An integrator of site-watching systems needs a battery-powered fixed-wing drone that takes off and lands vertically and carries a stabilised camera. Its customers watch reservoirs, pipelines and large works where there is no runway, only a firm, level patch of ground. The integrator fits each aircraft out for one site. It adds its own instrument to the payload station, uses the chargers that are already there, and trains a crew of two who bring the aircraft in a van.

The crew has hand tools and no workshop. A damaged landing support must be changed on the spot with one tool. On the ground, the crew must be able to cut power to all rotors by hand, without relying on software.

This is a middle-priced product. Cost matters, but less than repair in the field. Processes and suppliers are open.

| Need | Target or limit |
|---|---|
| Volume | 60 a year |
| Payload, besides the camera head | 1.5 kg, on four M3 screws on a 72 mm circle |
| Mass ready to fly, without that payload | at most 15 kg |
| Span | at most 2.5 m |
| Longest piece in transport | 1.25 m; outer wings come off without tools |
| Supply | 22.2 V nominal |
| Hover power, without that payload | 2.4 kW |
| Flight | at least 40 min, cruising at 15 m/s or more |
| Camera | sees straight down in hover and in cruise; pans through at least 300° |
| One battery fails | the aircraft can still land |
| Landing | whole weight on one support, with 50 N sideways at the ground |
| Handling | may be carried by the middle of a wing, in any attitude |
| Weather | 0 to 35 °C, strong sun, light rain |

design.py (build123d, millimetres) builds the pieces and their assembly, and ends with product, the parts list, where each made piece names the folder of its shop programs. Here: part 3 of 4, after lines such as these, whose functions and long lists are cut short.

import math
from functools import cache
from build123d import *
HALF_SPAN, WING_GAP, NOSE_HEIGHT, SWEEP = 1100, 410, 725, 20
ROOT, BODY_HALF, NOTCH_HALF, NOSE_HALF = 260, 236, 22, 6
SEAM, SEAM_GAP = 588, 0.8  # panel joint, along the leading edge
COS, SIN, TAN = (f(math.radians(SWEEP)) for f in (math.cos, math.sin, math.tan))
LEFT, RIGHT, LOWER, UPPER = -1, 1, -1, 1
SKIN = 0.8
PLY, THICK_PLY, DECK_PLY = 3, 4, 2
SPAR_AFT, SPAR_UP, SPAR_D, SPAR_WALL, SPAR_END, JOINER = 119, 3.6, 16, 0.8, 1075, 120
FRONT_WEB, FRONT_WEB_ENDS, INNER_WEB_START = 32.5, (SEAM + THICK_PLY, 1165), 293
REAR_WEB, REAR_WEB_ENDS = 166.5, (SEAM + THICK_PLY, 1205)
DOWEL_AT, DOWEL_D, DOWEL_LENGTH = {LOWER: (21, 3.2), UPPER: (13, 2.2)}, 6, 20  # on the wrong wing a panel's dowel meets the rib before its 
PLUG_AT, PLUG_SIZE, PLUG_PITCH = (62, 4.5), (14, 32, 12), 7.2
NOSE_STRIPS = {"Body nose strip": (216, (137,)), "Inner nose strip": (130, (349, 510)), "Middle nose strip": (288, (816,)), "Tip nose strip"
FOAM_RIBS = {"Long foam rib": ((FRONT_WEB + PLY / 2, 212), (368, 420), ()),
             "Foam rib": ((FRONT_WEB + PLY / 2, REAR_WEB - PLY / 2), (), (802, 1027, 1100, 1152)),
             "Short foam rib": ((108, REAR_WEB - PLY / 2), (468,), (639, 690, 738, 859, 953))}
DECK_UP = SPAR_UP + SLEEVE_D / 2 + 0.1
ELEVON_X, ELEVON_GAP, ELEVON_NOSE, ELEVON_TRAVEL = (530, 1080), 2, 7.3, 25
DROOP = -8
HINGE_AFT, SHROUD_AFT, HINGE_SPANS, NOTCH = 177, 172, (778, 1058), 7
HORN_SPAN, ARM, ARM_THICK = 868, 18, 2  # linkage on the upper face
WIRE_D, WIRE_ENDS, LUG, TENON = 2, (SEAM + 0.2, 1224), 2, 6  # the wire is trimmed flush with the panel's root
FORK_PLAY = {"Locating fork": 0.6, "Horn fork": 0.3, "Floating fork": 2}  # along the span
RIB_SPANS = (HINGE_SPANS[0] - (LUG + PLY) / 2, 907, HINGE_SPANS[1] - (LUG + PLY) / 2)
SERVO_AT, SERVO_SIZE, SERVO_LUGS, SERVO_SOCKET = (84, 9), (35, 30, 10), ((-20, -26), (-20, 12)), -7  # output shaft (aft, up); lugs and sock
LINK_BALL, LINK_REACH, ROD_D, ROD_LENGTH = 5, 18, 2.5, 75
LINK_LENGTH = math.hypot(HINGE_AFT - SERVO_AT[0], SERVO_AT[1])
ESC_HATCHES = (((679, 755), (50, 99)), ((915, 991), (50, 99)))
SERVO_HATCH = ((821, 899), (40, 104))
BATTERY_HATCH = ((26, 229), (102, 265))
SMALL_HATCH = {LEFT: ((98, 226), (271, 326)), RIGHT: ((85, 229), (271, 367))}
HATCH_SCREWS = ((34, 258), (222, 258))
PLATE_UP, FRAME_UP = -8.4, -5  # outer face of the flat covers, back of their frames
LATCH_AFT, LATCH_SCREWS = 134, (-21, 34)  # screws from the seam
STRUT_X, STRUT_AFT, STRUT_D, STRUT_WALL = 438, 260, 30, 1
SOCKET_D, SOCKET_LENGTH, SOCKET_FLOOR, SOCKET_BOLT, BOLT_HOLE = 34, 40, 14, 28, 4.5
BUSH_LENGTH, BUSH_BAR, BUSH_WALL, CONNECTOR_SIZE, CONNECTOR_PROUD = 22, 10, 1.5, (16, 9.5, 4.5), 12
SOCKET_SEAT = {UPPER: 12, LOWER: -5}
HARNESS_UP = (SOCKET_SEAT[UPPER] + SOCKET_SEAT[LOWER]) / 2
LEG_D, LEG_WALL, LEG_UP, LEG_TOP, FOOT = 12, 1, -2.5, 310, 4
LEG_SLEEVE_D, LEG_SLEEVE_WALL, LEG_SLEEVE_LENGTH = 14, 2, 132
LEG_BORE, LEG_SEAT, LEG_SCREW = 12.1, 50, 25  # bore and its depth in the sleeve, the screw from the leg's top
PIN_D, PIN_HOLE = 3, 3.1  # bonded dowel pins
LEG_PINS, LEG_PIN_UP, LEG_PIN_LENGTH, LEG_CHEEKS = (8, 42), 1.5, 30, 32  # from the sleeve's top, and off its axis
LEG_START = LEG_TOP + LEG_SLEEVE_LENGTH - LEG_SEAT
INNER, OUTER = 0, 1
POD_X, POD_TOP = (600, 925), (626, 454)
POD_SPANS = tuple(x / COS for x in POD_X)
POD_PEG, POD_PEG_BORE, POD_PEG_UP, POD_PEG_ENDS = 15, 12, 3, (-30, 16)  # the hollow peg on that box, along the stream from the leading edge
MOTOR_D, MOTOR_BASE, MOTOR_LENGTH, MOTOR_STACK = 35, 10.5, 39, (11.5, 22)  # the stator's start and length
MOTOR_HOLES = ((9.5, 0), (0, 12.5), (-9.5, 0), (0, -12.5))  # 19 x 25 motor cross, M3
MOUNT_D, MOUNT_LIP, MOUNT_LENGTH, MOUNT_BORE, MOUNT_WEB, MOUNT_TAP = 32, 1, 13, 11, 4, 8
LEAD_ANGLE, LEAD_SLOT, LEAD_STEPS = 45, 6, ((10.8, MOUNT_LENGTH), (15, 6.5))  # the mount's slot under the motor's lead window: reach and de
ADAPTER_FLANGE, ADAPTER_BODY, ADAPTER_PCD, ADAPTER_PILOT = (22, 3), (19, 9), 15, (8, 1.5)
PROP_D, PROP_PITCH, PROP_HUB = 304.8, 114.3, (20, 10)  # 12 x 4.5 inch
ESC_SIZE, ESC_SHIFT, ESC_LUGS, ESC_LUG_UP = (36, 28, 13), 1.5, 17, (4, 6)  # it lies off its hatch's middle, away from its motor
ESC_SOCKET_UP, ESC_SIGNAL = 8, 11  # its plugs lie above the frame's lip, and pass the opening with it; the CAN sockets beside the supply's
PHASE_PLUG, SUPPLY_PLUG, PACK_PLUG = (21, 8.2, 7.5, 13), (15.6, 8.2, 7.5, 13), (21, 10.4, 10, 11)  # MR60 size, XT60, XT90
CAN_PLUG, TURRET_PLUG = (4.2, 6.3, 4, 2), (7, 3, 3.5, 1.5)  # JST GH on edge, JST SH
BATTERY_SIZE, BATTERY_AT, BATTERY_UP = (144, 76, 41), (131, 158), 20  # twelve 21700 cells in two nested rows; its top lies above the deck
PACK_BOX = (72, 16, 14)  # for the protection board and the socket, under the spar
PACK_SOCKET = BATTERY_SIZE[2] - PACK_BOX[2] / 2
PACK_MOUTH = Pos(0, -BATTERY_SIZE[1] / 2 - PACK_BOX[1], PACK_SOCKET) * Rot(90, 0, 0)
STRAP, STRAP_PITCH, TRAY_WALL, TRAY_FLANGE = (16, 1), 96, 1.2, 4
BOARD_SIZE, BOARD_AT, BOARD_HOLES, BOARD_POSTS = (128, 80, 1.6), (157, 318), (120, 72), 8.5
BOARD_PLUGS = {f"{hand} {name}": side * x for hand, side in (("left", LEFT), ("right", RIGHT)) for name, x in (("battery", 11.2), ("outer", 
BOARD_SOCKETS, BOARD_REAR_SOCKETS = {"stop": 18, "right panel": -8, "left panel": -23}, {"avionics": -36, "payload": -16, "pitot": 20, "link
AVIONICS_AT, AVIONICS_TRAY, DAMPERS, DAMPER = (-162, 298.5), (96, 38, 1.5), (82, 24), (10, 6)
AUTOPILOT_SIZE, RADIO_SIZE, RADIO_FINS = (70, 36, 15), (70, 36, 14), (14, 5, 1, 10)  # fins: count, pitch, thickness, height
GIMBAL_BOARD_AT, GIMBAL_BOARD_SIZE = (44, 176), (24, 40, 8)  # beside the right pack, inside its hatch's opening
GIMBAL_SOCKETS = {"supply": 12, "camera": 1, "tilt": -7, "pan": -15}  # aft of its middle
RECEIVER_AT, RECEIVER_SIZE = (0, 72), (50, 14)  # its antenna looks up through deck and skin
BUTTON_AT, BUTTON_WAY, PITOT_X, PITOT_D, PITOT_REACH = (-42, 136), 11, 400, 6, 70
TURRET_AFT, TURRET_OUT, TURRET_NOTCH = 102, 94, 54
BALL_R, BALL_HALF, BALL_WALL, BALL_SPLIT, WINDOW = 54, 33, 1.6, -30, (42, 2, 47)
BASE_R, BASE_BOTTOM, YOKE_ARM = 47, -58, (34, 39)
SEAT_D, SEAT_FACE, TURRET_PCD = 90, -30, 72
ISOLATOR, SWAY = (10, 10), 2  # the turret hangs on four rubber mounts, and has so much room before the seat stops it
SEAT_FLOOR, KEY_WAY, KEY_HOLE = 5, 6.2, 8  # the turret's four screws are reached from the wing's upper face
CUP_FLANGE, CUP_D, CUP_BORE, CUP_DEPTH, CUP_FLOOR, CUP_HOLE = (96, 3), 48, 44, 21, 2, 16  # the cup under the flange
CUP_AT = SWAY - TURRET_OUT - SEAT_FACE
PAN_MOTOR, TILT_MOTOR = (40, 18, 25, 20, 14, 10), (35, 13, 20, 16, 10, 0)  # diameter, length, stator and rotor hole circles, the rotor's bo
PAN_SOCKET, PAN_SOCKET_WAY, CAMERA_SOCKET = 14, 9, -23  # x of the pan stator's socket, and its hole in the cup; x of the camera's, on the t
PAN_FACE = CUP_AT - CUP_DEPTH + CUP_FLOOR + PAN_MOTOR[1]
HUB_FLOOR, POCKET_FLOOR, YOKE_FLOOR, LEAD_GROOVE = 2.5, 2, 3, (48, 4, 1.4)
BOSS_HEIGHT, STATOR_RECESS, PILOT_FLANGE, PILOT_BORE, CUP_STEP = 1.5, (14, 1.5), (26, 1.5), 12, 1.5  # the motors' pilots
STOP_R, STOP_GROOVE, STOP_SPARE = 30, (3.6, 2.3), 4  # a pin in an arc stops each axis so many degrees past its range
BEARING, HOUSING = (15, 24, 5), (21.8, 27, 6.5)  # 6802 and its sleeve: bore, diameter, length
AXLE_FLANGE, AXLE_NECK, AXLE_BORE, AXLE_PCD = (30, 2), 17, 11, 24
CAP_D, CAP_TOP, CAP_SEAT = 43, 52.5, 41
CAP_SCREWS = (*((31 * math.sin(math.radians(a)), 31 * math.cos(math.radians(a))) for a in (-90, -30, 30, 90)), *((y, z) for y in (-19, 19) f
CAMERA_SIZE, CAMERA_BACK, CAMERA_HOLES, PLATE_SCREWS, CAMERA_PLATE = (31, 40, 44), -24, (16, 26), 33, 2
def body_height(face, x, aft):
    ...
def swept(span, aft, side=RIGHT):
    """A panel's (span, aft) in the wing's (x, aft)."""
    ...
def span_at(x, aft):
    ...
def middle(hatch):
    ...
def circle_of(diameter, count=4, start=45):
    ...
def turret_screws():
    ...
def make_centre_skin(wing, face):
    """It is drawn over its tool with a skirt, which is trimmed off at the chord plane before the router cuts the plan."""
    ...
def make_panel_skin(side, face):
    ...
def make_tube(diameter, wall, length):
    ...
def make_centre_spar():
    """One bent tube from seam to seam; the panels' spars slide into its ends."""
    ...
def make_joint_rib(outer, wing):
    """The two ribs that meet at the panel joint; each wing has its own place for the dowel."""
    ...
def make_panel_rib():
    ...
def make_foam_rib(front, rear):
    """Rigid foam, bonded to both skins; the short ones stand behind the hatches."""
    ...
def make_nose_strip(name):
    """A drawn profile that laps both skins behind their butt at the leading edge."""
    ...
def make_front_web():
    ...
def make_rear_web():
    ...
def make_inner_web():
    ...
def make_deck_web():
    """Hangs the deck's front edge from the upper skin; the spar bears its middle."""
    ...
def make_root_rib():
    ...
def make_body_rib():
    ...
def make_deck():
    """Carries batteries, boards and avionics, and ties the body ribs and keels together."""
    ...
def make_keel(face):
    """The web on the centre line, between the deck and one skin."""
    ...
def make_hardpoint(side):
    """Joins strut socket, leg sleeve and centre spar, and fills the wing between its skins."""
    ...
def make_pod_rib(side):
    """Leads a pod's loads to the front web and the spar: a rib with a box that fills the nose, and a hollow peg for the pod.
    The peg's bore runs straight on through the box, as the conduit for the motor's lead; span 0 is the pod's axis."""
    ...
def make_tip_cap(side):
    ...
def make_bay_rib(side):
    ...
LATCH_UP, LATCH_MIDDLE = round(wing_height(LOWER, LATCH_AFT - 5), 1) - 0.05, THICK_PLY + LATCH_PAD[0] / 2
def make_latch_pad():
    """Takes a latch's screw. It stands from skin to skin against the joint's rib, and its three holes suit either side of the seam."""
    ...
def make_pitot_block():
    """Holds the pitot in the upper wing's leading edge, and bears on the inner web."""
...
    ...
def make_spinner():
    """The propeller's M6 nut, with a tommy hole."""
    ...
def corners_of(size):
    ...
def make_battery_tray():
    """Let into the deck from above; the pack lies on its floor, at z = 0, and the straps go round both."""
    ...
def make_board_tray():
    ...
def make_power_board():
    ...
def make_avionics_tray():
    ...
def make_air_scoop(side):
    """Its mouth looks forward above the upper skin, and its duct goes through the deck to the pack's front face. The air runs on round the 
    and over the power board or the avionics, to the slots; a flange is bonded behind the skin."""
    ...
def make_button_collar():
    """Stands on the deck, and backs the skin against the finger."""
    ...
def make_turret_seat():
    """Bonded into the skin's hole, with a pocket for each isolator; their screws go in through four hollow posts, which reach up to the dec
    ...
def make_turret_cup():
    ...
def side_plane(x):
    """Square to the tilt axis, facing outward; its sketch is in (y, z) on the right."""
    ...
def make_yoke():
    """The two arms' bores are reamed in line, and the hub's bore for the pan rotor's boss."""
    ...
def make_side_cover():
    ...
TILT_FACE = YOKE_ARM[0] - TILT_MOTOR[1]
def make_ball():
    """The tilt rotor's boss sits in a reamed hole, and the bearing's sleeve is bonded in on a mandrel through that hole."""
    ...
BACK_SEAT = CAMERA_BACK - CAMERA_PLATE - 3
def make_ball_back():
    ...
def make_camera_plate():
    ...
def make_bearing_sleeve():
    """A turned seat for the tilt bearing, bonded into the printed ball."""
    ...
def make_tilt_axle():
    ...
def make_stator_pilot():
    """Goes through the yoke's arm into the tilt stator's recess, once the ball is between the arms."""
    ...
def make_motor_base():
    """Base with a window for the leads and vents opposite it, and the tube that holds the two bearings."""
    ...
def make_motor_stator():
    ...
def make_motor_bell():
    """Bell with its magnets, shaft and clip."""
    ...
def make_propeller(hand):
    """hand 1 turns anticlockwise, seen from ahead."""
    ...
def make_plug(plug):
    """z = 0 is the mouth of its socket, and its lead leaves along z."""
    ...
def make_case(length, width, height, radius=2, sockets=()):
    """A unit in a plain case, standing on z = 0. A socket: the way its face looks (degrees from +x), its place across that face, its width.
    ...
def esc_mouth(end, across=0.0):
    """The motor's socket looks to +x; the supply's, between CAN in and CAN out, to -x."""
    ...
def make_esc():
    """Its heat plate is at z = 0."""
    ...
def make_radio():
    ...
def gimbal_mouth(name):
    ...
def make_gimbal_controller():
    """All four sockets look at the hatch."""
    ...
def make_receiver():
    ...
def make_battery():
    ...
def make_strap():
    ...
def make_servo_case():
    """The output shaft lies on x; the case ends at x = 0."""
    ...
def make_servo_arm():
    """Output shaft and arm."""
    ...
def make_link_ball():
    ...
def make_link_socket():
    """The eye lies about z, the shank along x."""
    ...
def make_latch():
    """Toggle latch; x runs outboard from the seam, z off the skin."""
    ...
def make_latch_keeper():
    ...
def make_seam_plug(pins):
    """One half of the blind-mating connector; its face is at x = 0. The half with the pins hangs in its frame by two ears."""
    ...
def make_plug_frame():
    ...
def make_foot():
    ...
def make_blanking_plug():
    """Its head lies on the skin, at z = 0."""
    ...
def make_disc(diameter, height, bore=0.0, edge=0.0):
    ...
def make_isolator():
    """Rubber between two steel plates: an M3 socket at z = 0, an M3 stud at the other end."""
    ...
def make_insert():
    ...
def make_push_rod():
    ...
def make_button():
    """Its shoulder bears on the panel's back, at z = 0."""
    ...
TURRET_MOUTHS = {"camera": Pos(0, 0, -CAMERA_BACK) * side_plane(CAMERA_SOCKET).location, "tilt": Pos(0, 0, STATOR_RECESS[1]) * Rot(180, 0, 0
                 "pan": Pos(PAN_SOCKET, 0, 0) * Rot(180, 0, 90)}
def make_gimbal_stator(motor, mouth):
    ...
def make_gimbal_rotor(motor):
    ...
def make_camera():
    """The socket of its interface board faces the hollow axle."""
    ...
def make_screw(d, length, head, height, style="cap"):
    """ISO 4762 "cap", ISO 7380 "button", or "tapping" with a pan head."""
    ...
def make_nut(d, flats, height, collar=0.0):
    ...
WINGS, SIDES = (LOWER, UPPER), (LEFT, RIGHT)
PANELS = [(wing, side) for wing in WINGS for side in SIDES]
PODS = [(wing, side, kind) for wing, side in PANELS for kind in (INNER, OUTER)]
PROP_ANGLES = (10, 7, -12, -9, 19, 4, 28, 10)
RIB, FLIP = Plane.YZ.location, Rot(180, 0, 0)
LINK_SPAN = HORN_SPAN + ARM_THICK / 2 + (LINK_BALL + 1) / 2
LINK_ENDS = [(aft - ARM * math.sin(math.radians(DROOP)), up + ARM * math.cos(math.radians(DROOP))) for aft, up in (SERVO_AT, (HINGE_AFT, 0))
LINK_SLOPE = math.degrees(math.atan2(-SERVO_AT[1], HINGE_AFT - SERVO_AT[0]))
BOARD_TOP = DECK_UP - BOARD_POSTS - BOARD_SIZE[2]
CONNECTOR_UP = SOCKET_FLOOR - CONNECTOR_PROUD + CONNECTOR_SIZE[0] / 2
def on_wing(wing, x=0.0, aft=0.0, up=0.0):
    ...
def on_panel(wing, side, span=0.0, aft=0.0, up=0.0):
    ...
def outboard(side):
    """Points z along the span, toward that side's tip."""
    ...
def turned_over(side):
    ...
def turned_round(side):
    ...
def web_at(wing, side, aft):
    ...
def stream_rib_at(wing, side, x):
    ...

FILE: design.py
def on_elevon(wing, side, span=0.0):
    return on_panel(wing, side, span, HINGE_AFT) * Rot(DROOP, 0, 0)


def on_link(wing, side, end):
    """At one ball of a push rod, x toward the other and z along the span."""
    return on_panel(wing, side, LINK_SPAN, *LINK_ENDS[end]) * RIB * Rot(0, 0, LINK_SLOPE + 180 * end)


def on_pod(wing, side, kind, z=0.0):
    return Pos(side * POD_X[kind], wing * WING_GAP / 2, POD_TOP[kind] + z)


def on_motor(wing, side, kind, z=0.0):
    """The right-hand motors are turned round, and show their lead windows to the belly."""
    return on_pod(wing, side, kind, z) * turned_round(-side)


def on_esc(wing, side, kind):
    """x toward its motor."""
    return on_panel(wing, side, *middle(ESC_HATCHES[kind]), PLATE_UP + SKIN) * turned_round(side if kind == OUTER else -side) * Pos(-ESC_SHIFT, 0, 0)


def hand_of(wing, side, kind):
    """Neighbours turn opposite ways."""
    return -wing * side * (1 if kind == INNER else -1)


def on_socket(wing, side):
    """z along the strut, x inboard."""
    return on_wing(wing, side * STRUT_X, STRUT_AFT, SOCKET_SEAT[-wing]) * turned_round(-side) * (FLIP if wing == UPPER else Pos())


def on_latch(wing, side):
    return on_panel(wing, side, SEAM, LATCH_AFT, LATCH_UP) * turned_round(side) * FLIP


def on_leg(wing, side, aft):
    return on_wing(wing, side * STRUT_X, aft, LEG_UP) * Rot(-90, 0, 0)


def under_deck(wing, at, gap=0.0):
    """z toward the hatches."""
    return on_wing(wing, *at, DECK_UP - gap) * FLIP


def on_pack(wing, side):
    return under_deck(wing, (side * BATTERY_AT[0], BATTERY_AT[1]), DECK_UP - BATTERY_UP)


def on_back(wing, x, aft):
    """On a body's upper face, z square to it."""
    fall = lambda dx, dy: (body_height(UPPER, x - dx, aft - dy) - body_height(UPPER, x + dx, aft + dy)) / 2
    return on_wing(wing) * Plane((x, aft, body_height(UPPER, x, aft)), z_dir=(fall(1, 0), fall(0, 1), 1)).location


def on_turret(x=0.0, y=0.0, z=0.0):
    return on_wing(LOWER, 0, TURRET_AFT, -TURRET_OUT) * FLIP * Pos(x, y, z)


def on_turret_side(x):
    return on_turret() * side_plane(x).location


def on_turret_unit(name):
    return {"camera": on_turret(z=CAMERA_BACK), "tilt": on_turret_side(YOKE_ARM[0]) * FLIP, "pan": on_turret(z=PAN_FACE - PAN_MOTOR[1])}[name]


def point(place, *at):
    return [round(v, 3) for v in (place * Pos(*at)).position]


def way(place, *along):
    return [round(v, 5) for v in ((place * Pos(*along)).position - place.position).normalized()]


# ==== Harness. It is laid with its plugs on, before the upper skins close the wings; only the motors' and the turret's leads come later

PACK_WIRE, FEEDER_WIRE, PHASE_LEAD, SIGNAL_LEAD, THIN_LEAD, FINE_LEAD, GIMBAL_LEAD = 5.5, 3.5, 5.8, 3, 2, 1.6, 1.2  # 10 AWG; 14 AWG; three phases in a sleeve; the others are multicore
SUPPLY_AND_SIGNAL = ("red rubber", "black rubber", "grey rubber")
FEEDER_AFT = {INNER: PLUG_AT[0] + PLUG_PITCH, OUTER: PLUG_AT[0] - PLUG_PITCH}
FEEDER_LANES, SIGNAL_LANE, LINK_LANE, PITOT_LANE = {INNER: 222, OUTER: 212}, 217, 228, 207  # between a pack and the body rib


def lead(d, finish, place, corners, bodies=()):
    """A cable round the corners of a polygon, bent to 3.4 diameters; bodies names those that carry its last points."""
    corners = [Vector(c) for c in corners]
    ways = [(b - a).normalized() for a, b in zip(corners, corners[1:])]
    stops = [(corners[0], ways[0])]
    for corner, before, after in zip(corners[1:], ways, ways[1:]):
        reach = 3.4 * d * math.tan(math.radians(before.get_angle(after)) / 2)
        stops += [(corner - before * reach, before), (corner + after * reach, after)]
    stops.append((corners[-1], ways[-1]))
    carriers = ["frame"] * (len(stops) - len(bodies)) + list(bodies)
    return {"d": d, "finish": finish, "through": [[body, point(place, *at), way(place, *along)] for body, (at, along) in zip(carriers, stops)]}


def pair(d, place, corners):
    """Plus and minus, side by side."""
    flat = [Vector(b[0] - a[0], b[1] - a[1]).normalized() for a, b in zip(corners, corners[1:])]
    shifts = [Vector(-(a + b).Y, (a + b).X) / (1 + a.dot(b)) * (d / 2 + 0.1) for a, b in zip([flat[0], *flat], [*flat, flat[-1]])]
    return [lead(d, finish, place, [Vector(c) + shift * sign for c, shift in zip(corners, shifts)]) for sign, finish in ((1, "red rubber"), (-1, "black rubber"))]


def bundle(d, finishes, place, corners, bodies=(), first=(0, 0, 1)):
    """Leads laid up together round one way; first points away from the side on which they begin."""
    corners = [Vector(c) for c in corners]
    ways = [(b - a).normalized() for a, b in zip(corners, corners[1:])]
    leads = []
    for k, finish in enumerate(finishes):
        shift = ways[0].cross(Vector(first)).normalized().rotate(Axis((0, 0, 0), ways[0]), 90 + 360 * k / len(finishes)) * (d / 2 + 0.05) / math.sin(math.pi / len(finishes))
        path = []
        for corner, before, after in zip(corners, [ways[0], *ways], [*ways, ways[-1]]):
            shift -= before * shift.dot(before + after) / before.dot(before + after)
            path.append(corner + shift)
        leads.append(lead(d, finish, place, path, bodies))
    return leads


def along_panel(side, corners):
    return [(*swept(span, aft, side), up) for span, aft, up in corners]


def board_socket(name):
    return BOARD_AT[0] - BOARD_SIZE[0] / 2 + 1, BOARD_AT[1] - BOARD_SOCKETS[name], BOARD_TOP - 2

def board_plug(name):
    return BOARD_AT[0] + BOARD_PLUGS[name], BOARD_AT[1] - BOARD_SIZE[1] / 2 + 4, BOARD_TOP - 4


def out_of(socket, x):
    return [socket, (x, *socket[1:])]


def out_behind(name, aft):
    x = BOARD_AT[0] + BOARD_REAR_SOCKETS[name]
    return [(x, BOARD_AT[1] + BOARD_SIZE[1] / 2 - 1, BOARD_TOP - 2), (x, aft, BOARD_TOP - 2)]


def link_cables():
    """From each wing's board, under the spar and through the hardpoint, to a connector at the right strut's end; the strut's own lead joins the two.
    A wing's lead has 60 mm to spare, so that it is plugged in the open and then stowed in the socket."""
    x = (BUSH_BAR + CONNECTOR_SIZE[2]) / 2
    corners = [*out_behind("link", 370), (LINK_LANE, 370, 3), (LINK_LANE, 280, 3), (LINK_LANE, 232, -19), (LINK_LANE, 198, -19), (LINK_LANE, LINK_LANE * TAN + 80 / COS, 4),
               *along_panel(RIGHT, [(445, 80, 4)]), (STRUT_X - 28, STRUT_AFT, HARNESS_UP), (STRUT_X + x, STRUT_AFT, HARNESS_UP)]
    connector = lambda wing, end: point(on_socket(wing, RIGHT), -x, 0, CONNECTOR_UP + end * CONNECTOR_SIZE[0] / 2)
    return [*[lead(SIGNAL_LEAD, "grey rubber", Pos(), [*[point(on_wing(wing), *c) for c in corners], connector(wing, -1)]) for wing in WINGS],
            lead(SIGNAL_LEAD, "grey rubber", Pos(), [connector(wing, 1) for wing in WINGS])]


def centre_cables(wing):
    place, seam, z = on_wing(wing), SEAM - PLUG_SIZE[0], PLUG_AT[1]
    pack_x, pack_aft, low = BATTERY_AT[0], BATTERY_AT[1] + BATTERY_SIZE[1] / 2 + PACK_BOX[1] + PACK_PLUG[3], BATTERY_UP - PACK_SOCKET
    plug = {name: board_plug(name) for name in BOARD_PLUGS}
    to_seam = lambda side, lane, aft, up: [(side * lane, 200, up), (side * lane, lane * TAN + aft / COS, z), (*swept(seam, aft, side), z)]
    grey = lambda d, corners: lead(d, "grey rubber", place, corners)
    high, unit = plug["left battery"][2], AUTOPILOT_SIZE if wing == LOWER else RADIO_SIZE
    unit_up = DECK_UP - (unit[2] - 1) / 2 - (DAMPER[1] + AVIONICS_TRAY[2] if wing == LOWER else 0)
    cables = [*pair(PACK_WIRE, place, [(pack_x, pack_aft, low), (pack_x, 237, low), (plug["right battery"][0], 262, -12), plug["right battery"]]),
              *pair(PACK_WIRE, place, [(-pack_x, pack_aft, low), (-pack_x, 245, low), (-85, 245, high), (plug["left battery"][0], 245, high), plug["left battery"]]),
              grey(SIGNAL_LEAD, [*out_of(board_socket("right panel"), 82), (82, 268, 8), (SIGNAL_LANE, 268, 8), (SIGNAL_LANE, 255, -19), *to_seam(RIGHT, SIGNAL_LANE, PLUG_AT[0], -19)]),
              grey(SIGNAL_LEAD, [*out_of(board_socket("left panel"), 74), (74, 270, 6), (-SIGNAL_LANE, 270, 6), (-SIGNAL_LANE, 232, -19), *to_seam(LEFT, SIGNAL_LANE, PLUG_AT[0], -19)]),
              grey(SIGNAL_LEAD, [*out_behind("avionics", 369), (80, 369, 3), (50, 277, 3), (-60, 277, 3), (-98, AVIONICS_AT[1], unit_up),
                                 (AVIONICS_AT[0] + unit[0] / 2, AVIONICS_AT[1], unit_up)])]
    for kind, name, row in ((INNER, "inner", 263), (OUTER, "outer", 255)):
        left, right, lane, aft = plug[f"left {name}"], plug[f"right {name}"], FEEDER_LANES[kind], FEEDER_AFT[kind]
        cables += [*pair(FEEDER_WIRE, place, [right, (right[0], 264, high), (lane, 232, -12), *to_seam(RIGHT, lane, aft, -12)]),
                   *pair(FEEDER_WIRE, place, [left, (left[0], row, high), (-110, row, high), (-170, row, -12), (-lane, row, -12), *to_seam(LEFT, lane, aft, -12)])]
    x, aft = GIMBAL_BOARD_AT[0], GIMBAL_BOARD_AT[1] + GIMBAL_SOCKETS["supply"]
    payload = [*out_behind("payload", 373), (72, 373, -1), (x, 290, -2), (x, 222, -18)]
    if wing == LOWER:
        return [*cables, *bundle(FINE_LEAD, SUPPLY_AND_SIGNAL, place, [*payload, (x, aft, -19), (x, aft, DECK_UP - GIMBAL_BOARD_SIZE[2])])]
    receiver = DECK_UP - RECEIVER_SIZE[1] / 2
    return [*cables,
            grey(SIGNAL_LEAD, [*payload, (x, 170, -19), (0, 125, receiver), (0, RECEIVER_AT[1] + RECEIVER_SIZE[0] / 2, receiver)]),
            grey(THIN_LEAD, [(*BUTTON_AT, body_height(UPPER, *BUTTON_AT) - 15.8), (*BUTTON_AT, -12), (BUTTON_AT[0], 228, -12), (66, 228, -11),
                             *reversed(out_of(board_socket("stop"), 66))]),
            grey(THIN_LEAD, [(PITOT_X, PITOT_X * TAN + 24, 0), (PITOT_X, PITOT_X * TAN + 48, 3), (PITOT_LANE, PITOT_LANE * TAN + 48, 4), (PITOT_LANE, 196, -19),
                             (PITOT_LANE, 246, -19), (224, 288, -6), (224, 376, -3), *reversed(out_behind("pitot", 376))])]


def panel_cables(wing, side):
    """The leads pass the inner controller along the front web, and those that serve it turn back into its outboard end. The outer controller's second CAN plug is blank."""
    place, seam, z = on_wing(wing), SEAM + PLUG_SIZE[0], PLUG_AT[1]
    (inner, aft), (outer, _), low = middle(ESC_HATCHES[INNER]), middle(ESC_HATCHES[OUTER]), PLATE_UP + SKIN + ESC_SOCKET_UP
    supply, signal, motor = ESC_SIZE[0] / 2 + SUPPLY_PLUG[3] + ESC_SHIFT, ESC_SIZE[0] / 2 + CAN_PLUG[3] + ESC_SHIFT, ESC_SIZE[0] / 2 + PHASE_PLUG[3] - ESC_SHIFT
    on = lambda *corners: along_panel(side, corners)
    servo, ahead = (SERVO_FACE - SERVO_SIZE[0], SERVO_AT[0] + SERVO_SOCKET, SERVO_AT[1]), aft - ESC_SIGNAL

    def phases(kind, plug):
        """From the motor's window, through the mount's slot, the pod's funnel and the rib's straight conduit, into the bay beside the hatch.
        A draw cord, laid before the upper skin, pulls its three contacts out of that hatch, where they clip into their plug; at a motor change the old lead pulls a cord in."""
        mount, x = on_motor(wing, side, kind) * Rot(0, 0, LEAD_ANGLE), POD_X[kind]
        in_wing = [(side * x, x * TAN + POD_PEG_ENDS[0] - 4, POD_PEG_UP), *on((POD_SPANS[kind] + aft * TAN, aft, POD_PEG_UP - 1), (plug, aft, low))]
        return lead(PHASE_LEAD, "black rubber", Pos(), [point(mount, 11.5, 0, 2), point(mount, 0, 0, -16), *[point(place, *c) for c in in_wing]])

    return [*pair(FEEDER_WIRE, place, on((seam, FEEDER_AFT[INNER], z), (612, FEEDER_AFT[INNER], z), (640, 64, 8.5), (662, 60, 8.5), (677, 52, 1), (692, 44, -1), (767, 44, -1), (767, aft, low),
                                         (inner + supply, aft, low))),
            *pair(FEEDER_WIRE, place, on((seam, FEEDER_AFT[OUTER], z), (612, FEEDER_AFT[OUTER], z), (640, 54, 9), (660, 50, 8), (690, 44, 4), (750, 44, 4), (775, 48, 4.5),
                                         (815, 49, 7), (880, 49, 8), (895, aft, 2), (outer - supply, aft, low))),
            lead(THIN_LEAD, "grey rubber", place, on((seam, PLUG_AT[0], z + 4), (630, 72, 10), (665, 72, 10), (690, 46, 9), (756, 46, 9), (756, ahead, low), (inner + signal, ahead, low))),
            lead(THIN_LEAD, "grey rubber", place, on((inner + signal, aft + ESC_SIGNAL, low), (760, aft + ESC_SIGNAL, low), (780, 66, 6), (815, 53, 9.5), (884, 52, 12), (900, ahead, low),
                                                     (outer - signal, ahead, low))),
            *bundle(FINE_LEAD, SUPPLY_AND_SIGNAL, place, on((seam, PLUG_AT[0], z - 1), (614, 63, -2), (634, 78, -2), (668, 78, 10), (700, aft, 10), (760, aft, 10), (800, servo[1], 9), servo)),
            phases(INNER, inner - motor), phases(OUTER, outer + motor)]


def turret_cables():
    """Three six-core leads with a plug at each end, 7.5 across its corners; a motor's is a black triple for the phases and a grey one for the encoder.
    The camera's and the tilt motor's twist in the pan motor's hollow shaft, and the camera's in the tilt axle."""
    place, level, floor, proud = on_turret(), 3 - TURRET_OUT, BASE_BOTTOM + YOKE_FLOOR - 0.2, TURRET_PLUG[3]

    def from_socket(name, x):
        y = TURRET_AFT - GIMBAL_BOARD_AT[1] - GIMBAL_SOCKETS[name]
        return [(GIMBAL_BOARD_AT[0], y, GIMBAL_BOARD_SIZE[2] + proud - DECK_UP - TURRET_OUT), (GIMBAL_BOARD_AT[0], y, level), (x + 2, -44, level), (x, 0, level)]

    up_the_arm = lambda name, side: [*from_socket(name, 1.2 * side), (1.2 * side, 0, floor), (side * 20, 0, floor), (side * 30, 0, -50), (side * 42.5, 0, -50), (side * 42.5, 0, -24),
                                     (side * 47, 0, -14), (side * 47, 0, 0)]
    triples = lambda *route: bundle(GIMBAL_LEAD, SUPPLY_AND_SIGNAL[1:], place, *route, first=(0, 1, 0))
    return [lead(FINE_LEAD, "black rubber", place, [*up_the_arm("camera", LEFT), (CAMERA_SOCKET - proud, 0, 0)], ["pan"] * 14 + ["tilt"]),
            *triples([*up_the_arm("tilt", RIGHT), (YOKE_ARM[0] - STATOR_RECESS[1] + proud, 0, 0)], ["pan"] * 15),
            *triples([*from_socket("pan", PAN_SOCKET), (PAN_SOCKET, 0, PAN_FACE - PAN_MOTOR[1] - proud)])]


if __name__ == "__main__":
    panel_skin = {(side, face): make_panel_skin(side, face) for side in SIDES for face in (LOWER, UPPER)}
    hardpoint, pod_rib, tip_cap, bay_rib, servo_frame, elevon_skin, air_scoop = (
        {side: make(side) for side in SIDES} for make in (make_hardpoint, make_pod_rib, make_tip_cap, make_bay_rib, make_servo_frame, make_elevon_skin, make_air_scoop))
    nose_strip, foam_rib = {name: make_nose_strip(name) for name in NOSE_STRIPS}, {name: make_foam_rib(*ends) for name, (ends, _, _) in FOAM_RIBS.items()}
    strips_of = lambda name: [on_panel(w, s, span) * RIB * nose_strip[name] for w, s in PANELS for span in NOSE_STRIPS[name][1]]
    foam_of = lambda name: [on_panel(w, s, span) * RIB * foam_rib[name] for w, s in PANELS for spans in FOAM_RIBS[name][1:] for span in spans]
    small_cover = {side: make_body_cover(SMALL_HATCH[side], side) for side in SIDES}
    pod = {(kind, side): make_pod(kind, side) for kind in (INNER, OUTER) for side in SIDES}
    propeller = {hand: make_propeller(hand) for hand in (1, -1)}
    keel = {face: make_keel(face) for face in (LOWER, UPPER)}
    centre_spar, deck, body_rib, root_rib, inner_web = make_centre_spar(), make_deck(), make_body_rib(), make_root_rib(), make_inner_web()
    seam_rib, joint_rib = ({wing: make_joint_rib(outer, wing) for wing in WINGS} for outer in (False, True))
    panel_spar, panel_rib = make_tube(SPAR_D, SPAR_WALL, SPAR_END - SEAM + JOINER), make_panel_rib()
    front_web, rear_web, dowel = make_front_web(), make_rear_web(), make_disc(DOWEL_D, DOWEL_LENGTH, edge=0.6)
    seam_plug, seam_socket, latch, keeper, latch_pad = make_seam_plug(True), make_seam_plug(False), make_latch(), make_latch_keeper(), make_latch_pad()
    esc_frame, esc_cover, servo_cover, esc = make_esc_frame(), make_flat_cover(ESC_HATCHES[0]), make_flat_cover(SERVO_HATCH), make_esc()
    esc_clip, servo_clip, plug_frame = make_cover_clip(ESC_HATCHES[0]), make_cover_clip(SERVO_HATCH), make_plug_frame()
    end_rib, lug, horn, hinge_wire = make_elevon_end_rib(), make_hinge_lug(), make_horn(), make_hinge_wire()
    locating_fork, horn_fork, floating_fork = (make_fork(name) for name in FORK_PLAY)
    servo_case, servo_arm, link_ball, link_socket, push_rod = make_servo_case(), make_servo_arm(), make_link_ball(), make_link_socket(), make_push_rod()
    socket, strut, bush, connector = make_strut_socket(), make_strut(), make_strut_bush(), make_case(*CONNECTOR_SIZE, 0.5)
    deck_web, battery_tray, foot, blanking_plug = make_deck_web(), make_battery_tray(), make_foot(), make_blanking_plug()
    leg_sleeve, leg, leg_pin = make_leg_sleeve(), make_leg(), make_disc(PIN_D, LEG_PIN_LENGTH, edge=0.3)
    motor_mount, motor_base, motor_stator, motor_bell = make_motor_mount(), make_motor_base(), make_motor_stator(), make_motor_bell()
    adapter, spinner, battery, strap, isolator = make_prop_adapter(), make_spinner(), make_battery(), make_strap(), make_isolator()
    phase_plug, supply_plug, can_plug, pack_plug, turret_plug = map(make_plug, (PHASE_PLUG, SUPPLY_PLUG, CAN_PLUG, PACK_PLUG, TURRET_PLUG))
    board_tray, power_board, damper, side_cover = make_board_tray(), make_power_board(), make_disc(*DAMPER), make_side_cover()
    cap_m2x10, cap_m25x6, cap_m25x10, cap_m3x8 = make_screw(2, 10, 3.8, 2), make_screw(2.5, 6, 4.5, 2.5), make_screw(2.5, 10, 4.5, 2.5), make_screw(3, 8, 5.5, 3)
    button_m3x6, button_m4x40 = make_screw(3, 6, 5.7, 1.65, "button"), make_screw(4, 40, 7.6, 2.2, "button")
    tapping_small, tapping_long = make_screw(2.2, 6.5, 4.2, 1.83, "tapping"), make_screw(2.9, 9.5, 5.5, 2.41, "tapping")
    nut_m2, nut_m25, nut_m4, insert = make_nut(2, 4, 1.6), make_nut(2.5, 5, 2), make_nut(4, 7, 3.2, 1.8), make_insert()
    hatch_seats = [on_wing(w, s * x, aft, screw_seat(x, aft)) * FLIP for w, s in PANELS for x, aft in HATCH_SCREWS]
    rotors = {hand: [(p, angle) for p, angle in zip(PODS, PROP_ANGLES) if hand_of(*p) == hand] for hand in (1, -1)}

    assembly = Compound(children=[
        on_wing(LOWER) * make_centre_skin(LOWER, LOWER),  # Lower wing belly skin-1
        on_wing(LOWER) * make_centre_skin(LOWER, UPPER),  # Lower wing back skin-1
        on_wing(UPPER) * make_centre_skin(UPPER, LOWER),  # Upper wing belly skin-1
        on_wing(UPPER) * make_centre_skin(UPPER, UPPER),  # Upper wing back skin-1
        *[on_wing(w, up=SPAR_UP) * centre_spar for w in WINGS],  # Centre spar
        *[on_wing(w, up=DECK_UP) * deck for w in WINGS],  # Deck
        *[web_at(w, s, FRONT_WEB) * deck_web for w, s in PANELS],  # Deck web
        *[on_pack(w, s) * battery_tray for w, s in PANELS],  # Battery tray
        *[on_wing(w) * air_scoop[LEFT] for w in WINGS],  # Left air scoop
        *[on_wing(w) * air_scoop[RIGHT] for w in WINGS],  # Right air scoop
        *[on_wing(w) * RIB * keel[LOWER] for w in WINGS],  # Lower keel
        *[on_wing(w) * RIB * keel[UPPER] for w in WINGS],  # Upper keel
        *[stream_rib_at(w, s, BODY_HALF - PLY / 2) * body_rib for w, s in PANELS],  # Body rib
        *[stream_rib_at(w, s, ROOT + PLY / 2) * root_rib for w, s in PANELS],  # Root rib
        *[on_panel(LOWER, s, SEAM - THICK_PLY / 2) * RIB * seam_rib[LOWER] for s in SIDES],  # Seam rib
        *[on_panel(UPPER, s, SEAM - THICK_PLY / 2) * RIB * seam_rib[UPPER] for s in SIDES],  # Upper wing seam rib
        *[web_at(w, s, FRONT_WEB) * inner_web for w, s in PANELS],  # Inner web
        *strips_of("Body nose strip"),  # Body nose strip
        *strips_of("Inner nose strip"),  # Inner nose strip
        *strips_of("Middle nose strip"),  # Middle nose strip
        *strips_of("Tip nose strip"),  # Tip nose strip
        *foam_of("Long foam rib"),  # Long foam rib
        *foam_of("Foam rib"),  # Foam rib
        *foam_of("Short foam rib"),  # Short foam rib
        *[on_wing(w) * hardpoint[LEFT] for w in WINGS],  # Left hardpoint
        *[on_wing(w) * hardpoint[RIGHT] for w in WINGS],  # Right hardpoint
        on_wing(LOWER) * make_body_frame(LOWER, LEFT),  # Lower wing left hatch frame-1
        on_wing(LOWER) * make_body_frame(LOWER, RIGHT),  # Lower wing right hatch frame-1
        on_wing(UPPER) * make_body_frame(UPPER, LEFT),  # Upper wing left hatch frame-1
        on_wing(UPPER) * make_body_frame(UPPER, RIGHT),  # Upper wing right hatch frame-1
        on_wing(LOWER) * make_body_cover(BATTERY_HATCH, LEFT, True),  # Lower wing left battery hatch-1
        on_wing(LOWER) * make_body_cover(BATTERY_HATCH, RIGHT, True),  # Lower wing right battery hatch-1
        on_wing(UPPER) * make_body_cover(BATTERY_HATCH, LEFT),  # Upper wing left battery hatch-1
        on_wing(UPPER) * make_body_cover(BATTERY_HATCH, RIGHT),  # Upper wing right battery hatch-1
        on_wing(LOWER) * small_cover[LEFT],  # Avionics hatch-1
        on_wing(UPPER) * make_body_cover(SMALL_HATCH[LEFT], LEFT, vented=True),  # Radio hatch-1
        *[on_wing(w) * small_cover[RIGHT] for w in WINGS],  # Power hatch
        *[seat * Pos(0, 0, -COVER_PAD) * insert for seat in hatch_seats],  # Hatch insert
        *[seat * button_m3x6 for seat in hatch_seats],  # Hatch screw
        *[on_panel(w, LEFT) * panel_skin[LEFT, LOWER] for w in WINGS],  # Left lower panel skin
        *[on_panel(w, LEFT) * panel_skin[LEFT, UPPER] for w in WINGS],  # Left upper panel skin
        *[on_panel(w, RIGHT) * panel_skin[RIGHT, LOWER] for w in WINGS],  # Right lower panel skin
        *[on_panel(w, RIGHT) * panel_skin[RIGHT, UPPER] for w in WINGS],  # Right upper panel skin
        *[on_panel(w, s, SEAM - JOINER, SPAR_AFT, SPAR_UP) * outboard(s) * panel_spar for w, s in PANELS],  # Panel spar
        *[on_panel(LOWER, s, SEAM + THICK_PLY / 2) * RIB * joint_rib[LOWER] for s in SIDES],  # Joint rib
        *[on_panel(UPPER, s, SEAM + THICK_PLY / 2) * RIB * joint_rib[UPPER] for s in SIDES],  # Upper wing joint rib
        *[on_panel(w, s, span) * RIB * panel_rib for w, s in PANELS for span in RIB_SPANS],  # Panel rib
        *[on_panel(w, LEFT, span) * pod_rib[LEFT] for w in WINGS for span in POD_SPANS],  # Left pod rib
        *[on_panel(w, RIGHT, span) * pod_rib[RIGHT] for w in WINGS for span in POD_SPANS],  # Right pod rib
        *[web_at(w, s, FRONT_WEB) * front_web for w, s in PANELS],  # Front web
        *[web_at(w, s, REAR_WEB) * rear_web for w, s in PANELS],  # Rear web
        *[on_panel(w, s, SEAM - DOWEL_LENGTH / 2, *DOWEL_AT[w]) * outboard(s) * dowel for w, s in PANELS],  # Dowel
        *[on_panel(w, LEFT) * tip_cap[LEFT] for w in WINGS],  # Left tip cap
        *[on_panel(w, RIGHT) * tip_cap[RIGHT] for w in WINGS],  # Right tip cap
        *[on_panel(w, LEFT) * bay_rib[LEFT] for w in WINGS],  # Left bay rib
        *[on_panel(w, RIGHT) * bay_rib[RIGHT] for w in WINGS],  # Right bay rib
        *[on_panel(w, s, SEAM, *PLUG_AT) * turned_round(s) * seam_plug for w, s in PANELS],  # Panel plug
        *[on_panel(w, s, SEAM, *PLUG_AT) * turned_round(s) * plug_frame for w, s in PANELS],  # Plug frame
        *[on_panel(w, s, SEAM, *PLUG_AT) * turned_round(-s) * seam_socket for w, s in PANELS],  # Panel socket
        *[on_panel(w, s, SEAM + end * LATCH_MIDDLE) * latch_pad for w, s in PANELS for end in (-1, 1)],  # Latch pad
        *[on_latch(w, s) * latch for w, s in PANELS],  # Latch
        *[on_latch(w, s) * keeper for w, s in PANELS],  # Latch keeper
        *[on_latch(w, s) * Pos(x, 0, 1) * tapping_long for w, s in PANELS for x in LATCH_SCREWS],  # Latch screw
        *[on_panel(w, s, middle(ESC_HATCHES[k])[0]) * esc_frame for w, s, k in PODS],  # Controller frame
        *[on_panel(w, s, middle(ESC_HATCHES[k])[0], 0, PLATE_UP) * esc_cover for w, s, k in PODS],  # Controller cover
        *[on_panel(w, s, middle(ESC_HATCHES[k])[0]) * esc_clip for w, s, k in PODS],  # Controller clip
        *[on_esc(*p) * esc for p in PODS],  # Motor controller
        *[on_esc(*p) * esc_mouth(1) * phase_plug for p in PODS],  # Motor plug
        *[on_esc(*p) * esc_mouth(-1) * supply_plug for p in PODS],  # Supply plug
        *[on_esc(*p) * esc_mouth(-1, side * ESC_SIGNAL) * can_plug for p in PODS for side in (-1, 1)],  # CAN plug
        *[on_esc(*p) * Pos(ESC_SHIFT, end * ESC_LUGS, ESC_LUG_UP[0]) * FLIP * tapping_small for p in PODS for end in (-1, 1)],  # Controller screw
        *[on_panel(w, LEFT) * servo_frame[LEFT] for w in WINGS],  # Left servo frame
        *[on_panel(w, RIGHT) * servo_frame[RIGHT] for w in WINGS],  # Right servo frame
        *[on_panel(w, s, middle(SERVO_HATCH)[0], 0, PLATE_UP) * servo_cover for w, s in PANELS],  # Servo cover
        *[on_panel(w, s, middle(SERVO_HATCH)[0]) * servo_clip for w, s in PANELS],  # Servo clip
        *[on_panel(w, s, SERVO_FACE, *SERVO_AT) * turned_over(s) * servo_case for w, s in PANELS],  # Servo case
        *[on_panel(w, s, SERVO_FACE, *SERVO_AT) * Rot(DROOP, 0, 0) * turned_round(s) * servo_arm for w, s in PANELS],  # Servo arm
        *[on_panel(w, s, SERVO_FACE + span, SERVO_AT[0] + aft, SERVO_AT[1] - 1) * FLIP * tapping_small for w, s in PANELS for span, aft in SERVO_LUGS],  # Servo screw
        *[on_link(w, s, 0) * Pos((LINK_LENGTH - ROD_LENGTH) / 2, 0, 0) * Rot(0, 90, 0) * Pos(0, 0, ROD_LENGTH) * push_rod for w, s in PANELS],  # Push rod
        *[on_link(w, s, end) * link_socket for w, s in PANELS for end in (0, 1)],  # Link socket
        *[on_link(w, s, end) * Pos(LINK_REACH, 0, 0) * Rot(0, 90, 0) * nut_m25 for w, s in PANELS for end in (0, 1)],  # Rod nut
        *[on_link(w, s, end) * link_ball for w, s in PANELS for end in (0, 1)],  # Link ball
        *[on_panel(w, s, LINK_SPAN + (LINK_BALL + 1) / 2, *end) * outboard(s) * cap_m2x10 for w, s in PANELS for end in LINK_ENDS],  # Link screw
        *[on_panel(w, s, HORN_SPAN - ARM_THICK / 2, *end) * outboard(-s) * nut_m2 for w, s in PANELS for end in LINK_ENDS],  # Link nut
        *[on_elevon(w, LEFT) * elevon_skin[LEFT] for w in WINGS],  # Left elevon skin
        *[on_elevon(w, RIGHT) * elevon_skin[RIGHT] for w in WINGS],  # Right elevon skin
        *[on_elevon(w, s, span_at(x, HINGE_AFT)) * turned_over(s) * end_rib for w, s in PANELS for x in (ELEVON_X[0] + END_RIB / 2, ELEVON_X[1] - END_RIB / 2)],  # Elevon end rib
        *[on_elevon(w, s, HINGE_SPANS[0]) * locating_fork for w, s in PANELS],  # Locating fork
        *[on_elevon(w, s, HORN_SPAN) * horn_fork for w, s in PANELS],  # Horn fork
        *[on_elevon(w, s, HINGE_SPANS[1]) * floating_fork for w, s in PANELS],  # Floating fork
        *[on_elevon(w, s, HORN_SPAN) * RIB * horn for w, s in PANELS],  # Horn
        *[on_panel(w, s, span, HINGE_AFT) * RIB * lug for w, s in PANELS for span in HINGE_SPANS],  # Hinge lug
        *[on_panel(w, s, WIRE_ENDS[0], HINGE_AFT) * outboard(s) * hinge_wire for w, s in PANELS],  # Hinge wire
        *[on_pod(w, LEFT, INNER) * pod[INNER, LEFT] for w in WINGS],  # Left inner pod
        *[on_pod(w, LEFT, OUTER) * pod[OUTER, LEFT] for w in WINGS],  # Left outer pod
        *[on_pod(w, RIGHT, INNER) * pod[INNER, RIGHT] for w in WINGS],  # Right inner pod
        *[on_pod(w, RIGHT, OUTER) * pod[OUTER, RIGHT] for w in WINGS],  # Right outer pod
        *[on_motor(*p) * motor_mount for p in PODS],  # Motor mount
        *[on_pod(*p) * place * button_m3x6 for p in PODS for place in pod_screws()],  # Pod screw
        *[on_pod(*p, -MOUNT_WEB) * Pos(*at) * FLIP * cap_m3x8 for p in PODS for at in MOTOR_HOLES],  # Motor screw
        *[on_motor(*p) * motor_base for p in PODS],  # Motor base
        *[on_pod(*p) * motor_stator for p in PODS],  # Motor stator
        *[on_pod(*p) * motor_bell for p in PODS],  # Motor bell
        *[on_pod(*p, MOTOR_LENGTH) * adapter for p, _ in rotors[1]],  # Propeller adapter
        *[on_pod(*p, MOTOR_LENGTH) * adapter for p, _ in rotors[-1]],  # Left-hand adapter
        *[on_pod(*p, MOTOR_LENGTH + ADAPTER_FLANGE[1]) * Pos(*at) * cap_m25x6 for p in PODS for at in circle_of(ADAPTER_PCD)],  # Adapter screw
        *[on_pod(*p, MOTOR_LENGTH + ADAPTER_BODY[1]) * Rot(0, 0, angle) * propeller[1] for p, angle in rotors[1]],  # Anticlockwise propeller
        *[on_pod(*p, MOTOR_LENGTH + ADAPTER_BODY[1]) * Rot(0, 0, angle) * propeller[-1] for p, angle in rotors[-1]],  # Clockwise propeller
        *[on_pod(*p, MOTOR_LENGTH + ADAPTER_BODY[1] + PROP_HUB[1]) * spinner for p, _ in rotors[1]],  # Spinner
        *[on_pod(*p, MOTOR_LENGTH + ADAPTER_BODY[1] + PROP_HUB[1]) * spinner for p, _ in rotors[-1]],  # Left-hand spinner
        *[on_socket(w, s) * socket for w, s in PANELS],  # Strut socket
        *[on_socket(LOWER, s) * Pos(0, 0, SOCKET_FLOOR) * strut for s in SIDES],  # Strut
        *[on_socket(w, s) * Pos(0, 0, SOCKET_FLOOR) * bush for w, s in PANELS],  # Strut bush

        *[on_socket(w, RIGHT) * Pos(-BUSH_BAR / 2, 0, CONNECTOR_UP) * Rot(0, -90, 0) * connector for w in WINGS],  # Strut connector
        *[Pos(0, 0, SOCKET_D / 2) * Pos((on_socket(w, s) * Pos(0, 0, SOCKET_BOLT)).position) * button_m4x40 for w, s in PANELS],  # Strut bolt
        *[Pos(0, 0, -SOCKET_D / 2) * Pos((on_socket(w, s) * Pos(0, 0, SOCKET_BOLT)).position) * FLIP * nut_m4 for w, s in PANELS],  # Strut nut
        *[on_leg(w, s, LEG_TOP) * leg_sleeve for w, s in PANELS],  # Leg sleeve
        *[on_leg(w, s, LEG_TOP + aft) * Pos(-LEG_PIN_LENGTH / 2, -LEG_PIN_UP, 0) * Rot(0, 90, 0) * leg_pin for w, s in PANELS for aft in LEG_PINS],  # Leg pin
        *[on_leg(w, s, LEG_START) * leg for w, s in PANELS],  # Leg
        *[on_leg(w, s, LEG_START + LEG_SCREW) * Pos(0, -LEG_SLEEVE_D / 2, 0) * Rot(90, 0, 0) * tapping_small for w, s in PANELS],  # Leg screw
        *[on_leg(w, s, NOSE_HEIGHT) * FLIP * foot for w, s in PANELS],  # Foot
        *[on_pack(w, s) * battery for w, s in PANELS],  # Battery
        *[on_pack(w, s) * PACK_MOUTH * pack_plug for w, s in PANELS],  # Pack plug
        *[on_pack(w, s) * Pos(end * STRAP_PITCH / 2, 0, 0) * strap for w, s in PANELS for end in (-1, 1)],  # Battery strap
        *[under_deck(w, BOARD_AT) * board_tray for w in WINGS],  # Board tray
        *[under_deck(w, BOARD_AT, BOARD_POSTS) * power_board for w in WINGS],  # Power board
        *[under_deck(w, BOARD_AT, BOARD_POSTS + BOARD_SIZE[2]) * Pos(*at) * tapping_long for w in WINGS for at in corners_of(BOARD_HOLES)],  # Board screw
        *[under_deck(LOWER, AVIONICS_AT) * Pos(*at) * damper for at in corners_of(DAMPERS)],  # Damper
        under_deck(LOWER, AVIONICS_AT, DAMPER[1]) * make_avionics_tray(),  # Avionics tray-1
        under_deck(LOWER, AVIONICS_AT, DAMPER[1] + AVIONICS_TRAY[2]) * make_case(*AUTOPILOT_SIZE, sockets=((0, 0, 16),)),  # Autopilot-1
        under_deck(LOWER, GIMBAL_BOARD_AT) * make_gimbal_controller(),  # Gimbal controller-1
        under_deck(UPPER, AVIONICS_AT) * make_radio(),  # Radio-1
        under_deck(UPPER, RECEIVER_AT) * make_receiver(),  # Satellite receiver-1
        on_wing(UPPER, *BUTTON_AT, body_height(UPPER, *BUTTON_AT) - SKIN - 0.05) * make_button(),  # Arming button-1
        on_wing(UPPER, *BUTTON_AT, body_height(UPPER, *BUTTON_AT)) * make_nut(7, 10, 2),  # Button nut-1
        on_wing(UPPER) * make_button_collar(),  # Button collar-1
        on_wing(UPPER) * make_pitot_block(),  # Pitot block-1
        on_wing(UPPER, PITOT_X, PITOT_X * TAN + 24) * Rot(90, 0, 0) * make_disc(PITOT_D, PITOT_REACH + 24, 1.5, 1.5),  # Pitot-1
        on_wing(LOWER) * make_turret_seat(),  # Turret seat-1
        on_turret(z=CUP_AT) * make_turret_cup(),  # Turret cup-1
        on_turret(0, STOP_R, CUP_AT) * make_disc(PIN_D, 6, edge=0.3),  # Pan stop pin-1
        *[on_turret(*at, CUP_AT - ISOLATOR[1]) * isolator for at in circle_of(TURRET_PCD)],  # Turret isolator
        *[on_turret(*at, CUP_AT - ISOLATOR[1] - SEAT_FLOOR) * FLIP * cap_m3x8 for at in circle_of(TURRET_PCD)],  # Turret screw
        *[on_back(LOWER, *at) * blanking_plug for at in turret_screws()],  # Blanking plug
        on_turret_unit("pan") * make_gimbal_stator(PAN_MOTOR, TURRET_MOUTHS["pan"]),  # Pan stator-1
        on_turret_unit("pan") * make_gimbal_rotor(PAN_MOTOR),  # Pan rotor-1
        *[on_turret(*at, CUP_AT - CUP_DEPTH) * FLIP * cap_m25x6 for at in circle_of(PAN_MOTOR[2])],  # Pan stator screw
        *[on_turret(*at, PAN_FACE + HUB_FLOOR) * cap_m25x6 for at in circle_of(PAN_MOTOR[3])],  # Pan rotor screw
        on_turret() * make_yoke(),  # Yoke-1
        *[on_turret() * turned_round(s) * side_cover for s in SIDES],  # Side cover
        *[on_turret() * turned_round(s) * side_plane(CAP_SEAT).location * Pos(*at) * tapping_small for s in SIDES for at in CAP_SCREWS],  # Side cover screw
        on_turret_unit("tilt") * make_gimbal_stator(TILT_MOTOR, TURRET_MOUTHS["tilt"]),  # Tilt stator-1
        on_turret_unit("tilt") * make_gimbal_rotor(TILT_MOTOR),  # Tilt rotor-1
        on_turret_side(YOKE_ARM[1]) * FLIP * make_stator_pilot(),  # Stator pilot-1
        on_turret_side(YOKE_ARM[1]) * Pos(0, STOP_R) * FLIP * make_disc(PIN_D, 8, edge=0.3),  # Tilt stop pin-1
        *[on_turret_side(YOKE_ARM[1] + PILOT_FLANGE[1]) * Pos(*at) * cap_m25x10 for at in circle_of(TILT_MOTOR[2])],  # Tilt stator screw
        *[on_turret_side(TILT_FACE - POCKET_FLOOR) * Pos(*at) * FLIP * make_screw(2.5, 5, 4.5, 2.5) for at in circle_of(TILT_MOTOR[3])],  # Tilt rotor screw
        on_turret_side(-BALL_HALF + HOUSING[2]) * make_bearing_sleeve(),  # Bearing sleeve-1
        on_turret_side(-BALL_HALF + BEARING[2]) * make_disc(BEARING[1], BEARING[2], 18.5),  # Tilt bearing outer ring-1
        on_turret_side(-BALL_HALF + BEARING[2]) * make_disc(17.9, BEARING[2], BEARING[0]),  # Tilt bearing inner ring-1
        on_turret_side(-YOKE_ARM[1]) * Rot(0, 180, 0) * make_tilt_axle(),  # Tilt axle-1
        *[on_turret_side(-YOKE_ARM[1] - AXLE_FLANGE[1]) * Pos(*at) * tapping_small for at in circle_of(AXLE_PCD, 3, 90)],  # Axle screw
        on_turret() * make_ball(),  # Ball-1
        on_turret() * make_ball_back(),  # Ball back-1
        on_turret(z=WINDOW[2]) * make_disc(*WINDOW[:2]),  # Window-1
        on_turret_unit("camera") * make_camera(),  # Camera-1
        *[on_turret_unit(name) * mouth * turret_plug for name, mouth in TURRET_MOUTHS.items()],  # Turret plug
        *[under_deck(LOWER, GIMBAL_BOARD_AT) * gimbal_mouth(name) * turret_plug for name in TURRET_MOUTHS],  # Gimbal controller plug
        on_turret(z=CAMERA_BACK - CAMERA_PLATE) * make_camera_plate(),  # Camera plate-1
        *[on_turret(*at, CAMERA_BACK - CAMERA_PLATE) * FLIP * cap_m25x6 for at in corners_of(CAMERA_HOLES)],  # Camera screw
        *[on_turret(0, s * PLATE_SCREWS, BACK_SEAT) * FLIP * make_screw(2.9, 13, 5.5, 2.41, "tapping") for s in SIDES],  # Ball screw
    ])

    # ==== The product

    HAND, LEVEL = {LEFT: "Left", RIGHT: "Right"}, {LOWER: "Lower", UPPER: "Upper"}
    PAINT, WHITE = "#dfe3ea paint", "#f1f2f4 paint"
    X, Y, Z, BACK, BELLY, DOWN = [1, 0, 0], [0, 1, 0], [0, 0, 1], [0, 1, 0], [0, -1, 0], [0, 0, -1]

    def made(material, finish, *names):
        return {name: {"folder": name.lower().replace(" ", "_").replace("-", "_"), "material": material, "finish": finish} for name in names}

    def bought(what, *names, **more):
        return {name: {"bought": what, **more} for name in names}

    def tapped(d, pitch, spots, z0, z1):
        return [{"male": False, "d": d, "pitch": pitch, "from": [x, y, z0], "to": [x, y, z1]} for x, y in spots]

    def some(name, unit, each=1):
        """The copies of a piece that belong to the unit-th wing, panel or pod."""
        return [f"{name}-{(unit - 1) * each + k + 1}" for k in range(each)]

    def put(copies, source=None, travel=60, **more):
        return {"put": [copies] if isinstance(copies, str) else copies, **({"from": source, "travel": travel} if source else {}), **more}

    def group(name, steps, source, travel=60):
        return [{"group": name, "steps": steps}, put("@" + name, source, travel)]

    def joined(how, copy, *others):
        return [[copy, other, how] for other in others]

    def both_hands(*names):
        return [f"{hand} {name}" for name in names for hand in HAND.values()]

    MOTOR = "brushless outrunner motor 3022, 35 x 39, 650 rpm/V, 35 mOhm, 22 V, 42 A continuous and 45 A for 60 s, sleeved 14 AWG PTFE leads with staggered 4 mm bullet contacts"
    PLUG = "blind-mating wing plug in a floating frame, 4 x 60 A and 8 signal pins"
    SERVO = "digital wing servo 10 mm, CAN, 7.4 V, 1.05 N m, steel gears"
    PAN, TILT = (f"gimbal motor {size} magnetic encoder and JST SH socket, 12 V" for size in ("3506 with 10 mm hollow shaft,", "2804 with"))
    pieces = {
        **made("PC-ABS", PAINT, *[f"{level} wing {face} skin" for level in LEVEL.values() for face in ("belly", "back")],
               *both_hands("lower panel skin", "upper panel skin", "elevon skin")),
        **made("plywood", "birch", "Deck", "Lower keel", "Upper keel", "Body rib", "Root rib", "Seam rib", "Inner web", "Joint rib", "Panel rib", "Front web", "Rear web",
               "Upper wing seam rib", "Upper wing joint rib", "Deck web", "Avionics tray"),
        **made("PC-ABS", "#d8d8d2 plastic", *NOSE_STRIPS),
        **made("foam", "#e6dfc2 plastic", *FOAM_RIBS),
        **made("PA12", PAINT, *both_hands("inner pod", "outer pod", "tip cap", "bay rib", "hardpoint", "air scoop"), "Avionics hatch", "Radio hatch", "Power hatch", "Elevon end rib",
               *[f"{level} wing {hand.lower()} battery hatch" for level in LEVEL.values() for hand in HAND.values()]),
        **made("PA12", "#3a3c40 plastic", *[f"{level} wing {hand.lower()} hatch frame" for level in LEVEL.values() for hand in HAND.values()], *both_hands("servo frame", "pod rib"),
               "Controller frame", "Controller clip", "Servo clip", "Latch pad", *FORK_PLAY, "Strut bush", "Battery tray", "Board tray", "Button collar", "Pitot block", "Turret seat"),
        **made("PA12", WHITE, "Yoke", "Side cover", "Ball", "Ball back"),
        **made("aluminium 5052-H32", PAINT, "Controller cover", "Servo cover"),
        **made("aluminium 5052-H32", "aluminium", "Hinge lug", "Horn", "Camera plate"),
        **made("aluminium 6061-T6", PAINT, "Strut", "Strut socket", "Leg", "Leg sleeve"),
        **made("aluminium 6061-T6", "aluminium", "Centre spar", "Panel spar", "Motor mount", "Propeller adapter", "Left-hand adapter", "Spinner", "Left-hand spinner",
               "Tilt axle", "Stator pilot", "Bearing sleeve"),
        **made("aluminium 6061-T6", "black anodised aluminium", "Turret cup"),
        **made("stainless steel 304", "stainless steel", "Hinge wire"),
        **made("FR4", "green", "Power board"),
        **bought(MOTOR, "Motor base", finish="aluminium", grams=30, threads=tapped(3, 0.5, MOTOR_HOLES, 0, 5)),
        **bought(MOTOR, "Motor stator", finish="copper", grams=93),
        **bought(MOTOR, "Motor bell", finish="#eceef0 paint", grams=53, threads=tapped(2.5, 0.45, circle_of(ADAPTER_PCD), MOTOR_LENGTH, MOTOR_LENGTH - 4.5)),
        **bought("carbon propeller 12 x 4.5 inch, anticlockwise", "Anticlockwise propeller", finish="#17171c plastic", grams=22),
        **bought("carbon propeller 12 x 4.5 inch, clockwise", "Clockwise propeller", finish="#17171c plastic", grams=22),
        **bought("brushless motor controller 6S 60 A, CAN, with heat plate, lugs and keyed sockets", "Motor controller", finish="#1d2f6b plastic", grams=28),
        **bought("keyed three-pole plug of MR60 size for clip-in 4 mm bullet contacts, 45 A continuous", "Motor plug", finish="#d9a514 plastic", grams=4),
        **bought("XT60 cable plug, 60 A", "Supply plug", finish="#d9a514 plastic", grams=3.5),
        **bought("JST GH cable plug, 4 signal pins", "CAN plug", finish="white plastic", grams=0.1),
        **bought(SERVO, "Servo case", finish="#9c1b30 paint", grams=26),
        **bought(SERVO, "Servo arm", finish="black plastic", grams=2),
        **bought("ball link M2.5", "Link socket", finish="black plastic", grams=0.6,
                 threads=[{"male": False, "d": ROD_D, "pitch": 0.45, "from": [LINK_REACH, 0, 0], "to": [6.2, 0, 0]}]),
        **bought("ball link M2.5", "Link ball", finish="brass", grams=0.5),
        **bought("toggle latch with keeper, stainless, 65 mm", "Latch", finish="stainless steel", material="stainless steel 304", grams=9),
        **bought("toggle latch with keeper, stainless, 65 mm", "Latch keeper", finish="stainless steel", material="stainless steel 304", grams=3),
        **bought(PLUG, "Panel plug", finish="#d9a514 plastic", grams=9),
        **bought(PLUG, "Plug frame", finish="black plastic", grams=1.5),
        **bought("blind-mating wing socket, 4 x 60 A and 8 signal pins", "Panel socket", finish="#d9a514 plastic", grams=9),
        **bought("ribbed rubber tube plug 12 x 1", "Foot", finish="grey rubber", material="rubber EPDM", grams=2),
        # A flight pack never opens under load: its protection acts on charging and on a short circuit, and the autopilot watches the rest.
        # In the hardest hover, 43 A, it makes 39 W, and 8 Ah take it from 25 to 53 C; in forward flight its scoop cools it
        **bought("lithium battery pack 6S2P of tabless 21700 power cells, 22.2 V 10 Ah, 120 A continuous, 21 mOhm, with charge and short-circuit protection board, thermistor, heater "
                 "and XT90 socket", "Battery", finish="#d8461c plastic", grams=930),
        **bought("XT90 cable plug, 90 A continuous and 120 A peak", "Pack plug", finish="#d9a514 plastic", grams=8),
        **bought("keyed in-line plug and socket, 10 signal pins", "Strut connector", finish="white plastic", grams=1),
        **bought("rubber blanking plug for an 8 mm hole", "Blanking plug", finish="grey rubber", material="rubber EPDM", grams=0.3),
        **bought("hook-and-loop battery strap 16 x 300", "Battery strap", finish="black fabric", material="fabric", grams=4),
        **bought("self-adhesive gel damper 10 x 6", "Damper", finish="#3f7fd0 rubber", material="silicone", grams=0.6),
        # The turret sways on them at 20 to 55 Hz, under half of the rotors' 130 turns a second in hover; with the full payload it sags 1.4
        **bought("rubber bobbin mount 10 x 10, 40 Shore A, with steel M3 stud and socket, 3.5 N/mm in shear and 16 N/mm along its axis", "Turret isolator",
                 finish="black rubber", material="rubber NR", grams=2.5,
                 threads=[*tapped(3, 0.5, [(0, 0)], 0, 4), {"male": True, "d": 3, "pitch": 0.5, "from": [0, 0, ISOLATOR[1] + CUP_FLANGE[1]], "to": [0, 0, ISOLATOR[1]]}]),
        **bought("autopilot with gyros, accelerometers and barometer, 5 V 2.5 W", "Autopilot", finish="#2b2d31 plastic", grams=45),
        **bought("data and video link radio in a finned case, with internal antennas, 12 V 5 W", "Radio", finish="aluminium", grams=70),
        **bought("satellite receiver with antenna and compass, CAN, 5 V 0.5 W", "Satellite receiver", finish="black plastic", grams=35),
        **bought("gimbal controller, two axes, 12 V 1 W", "Gimbal controller", finish="#1d2f6b plastic", grams=14),
        **bought("pitot probe with airspeed sensor, CAN, 5 V", "Pitot", finish="aluminium", grams=10),
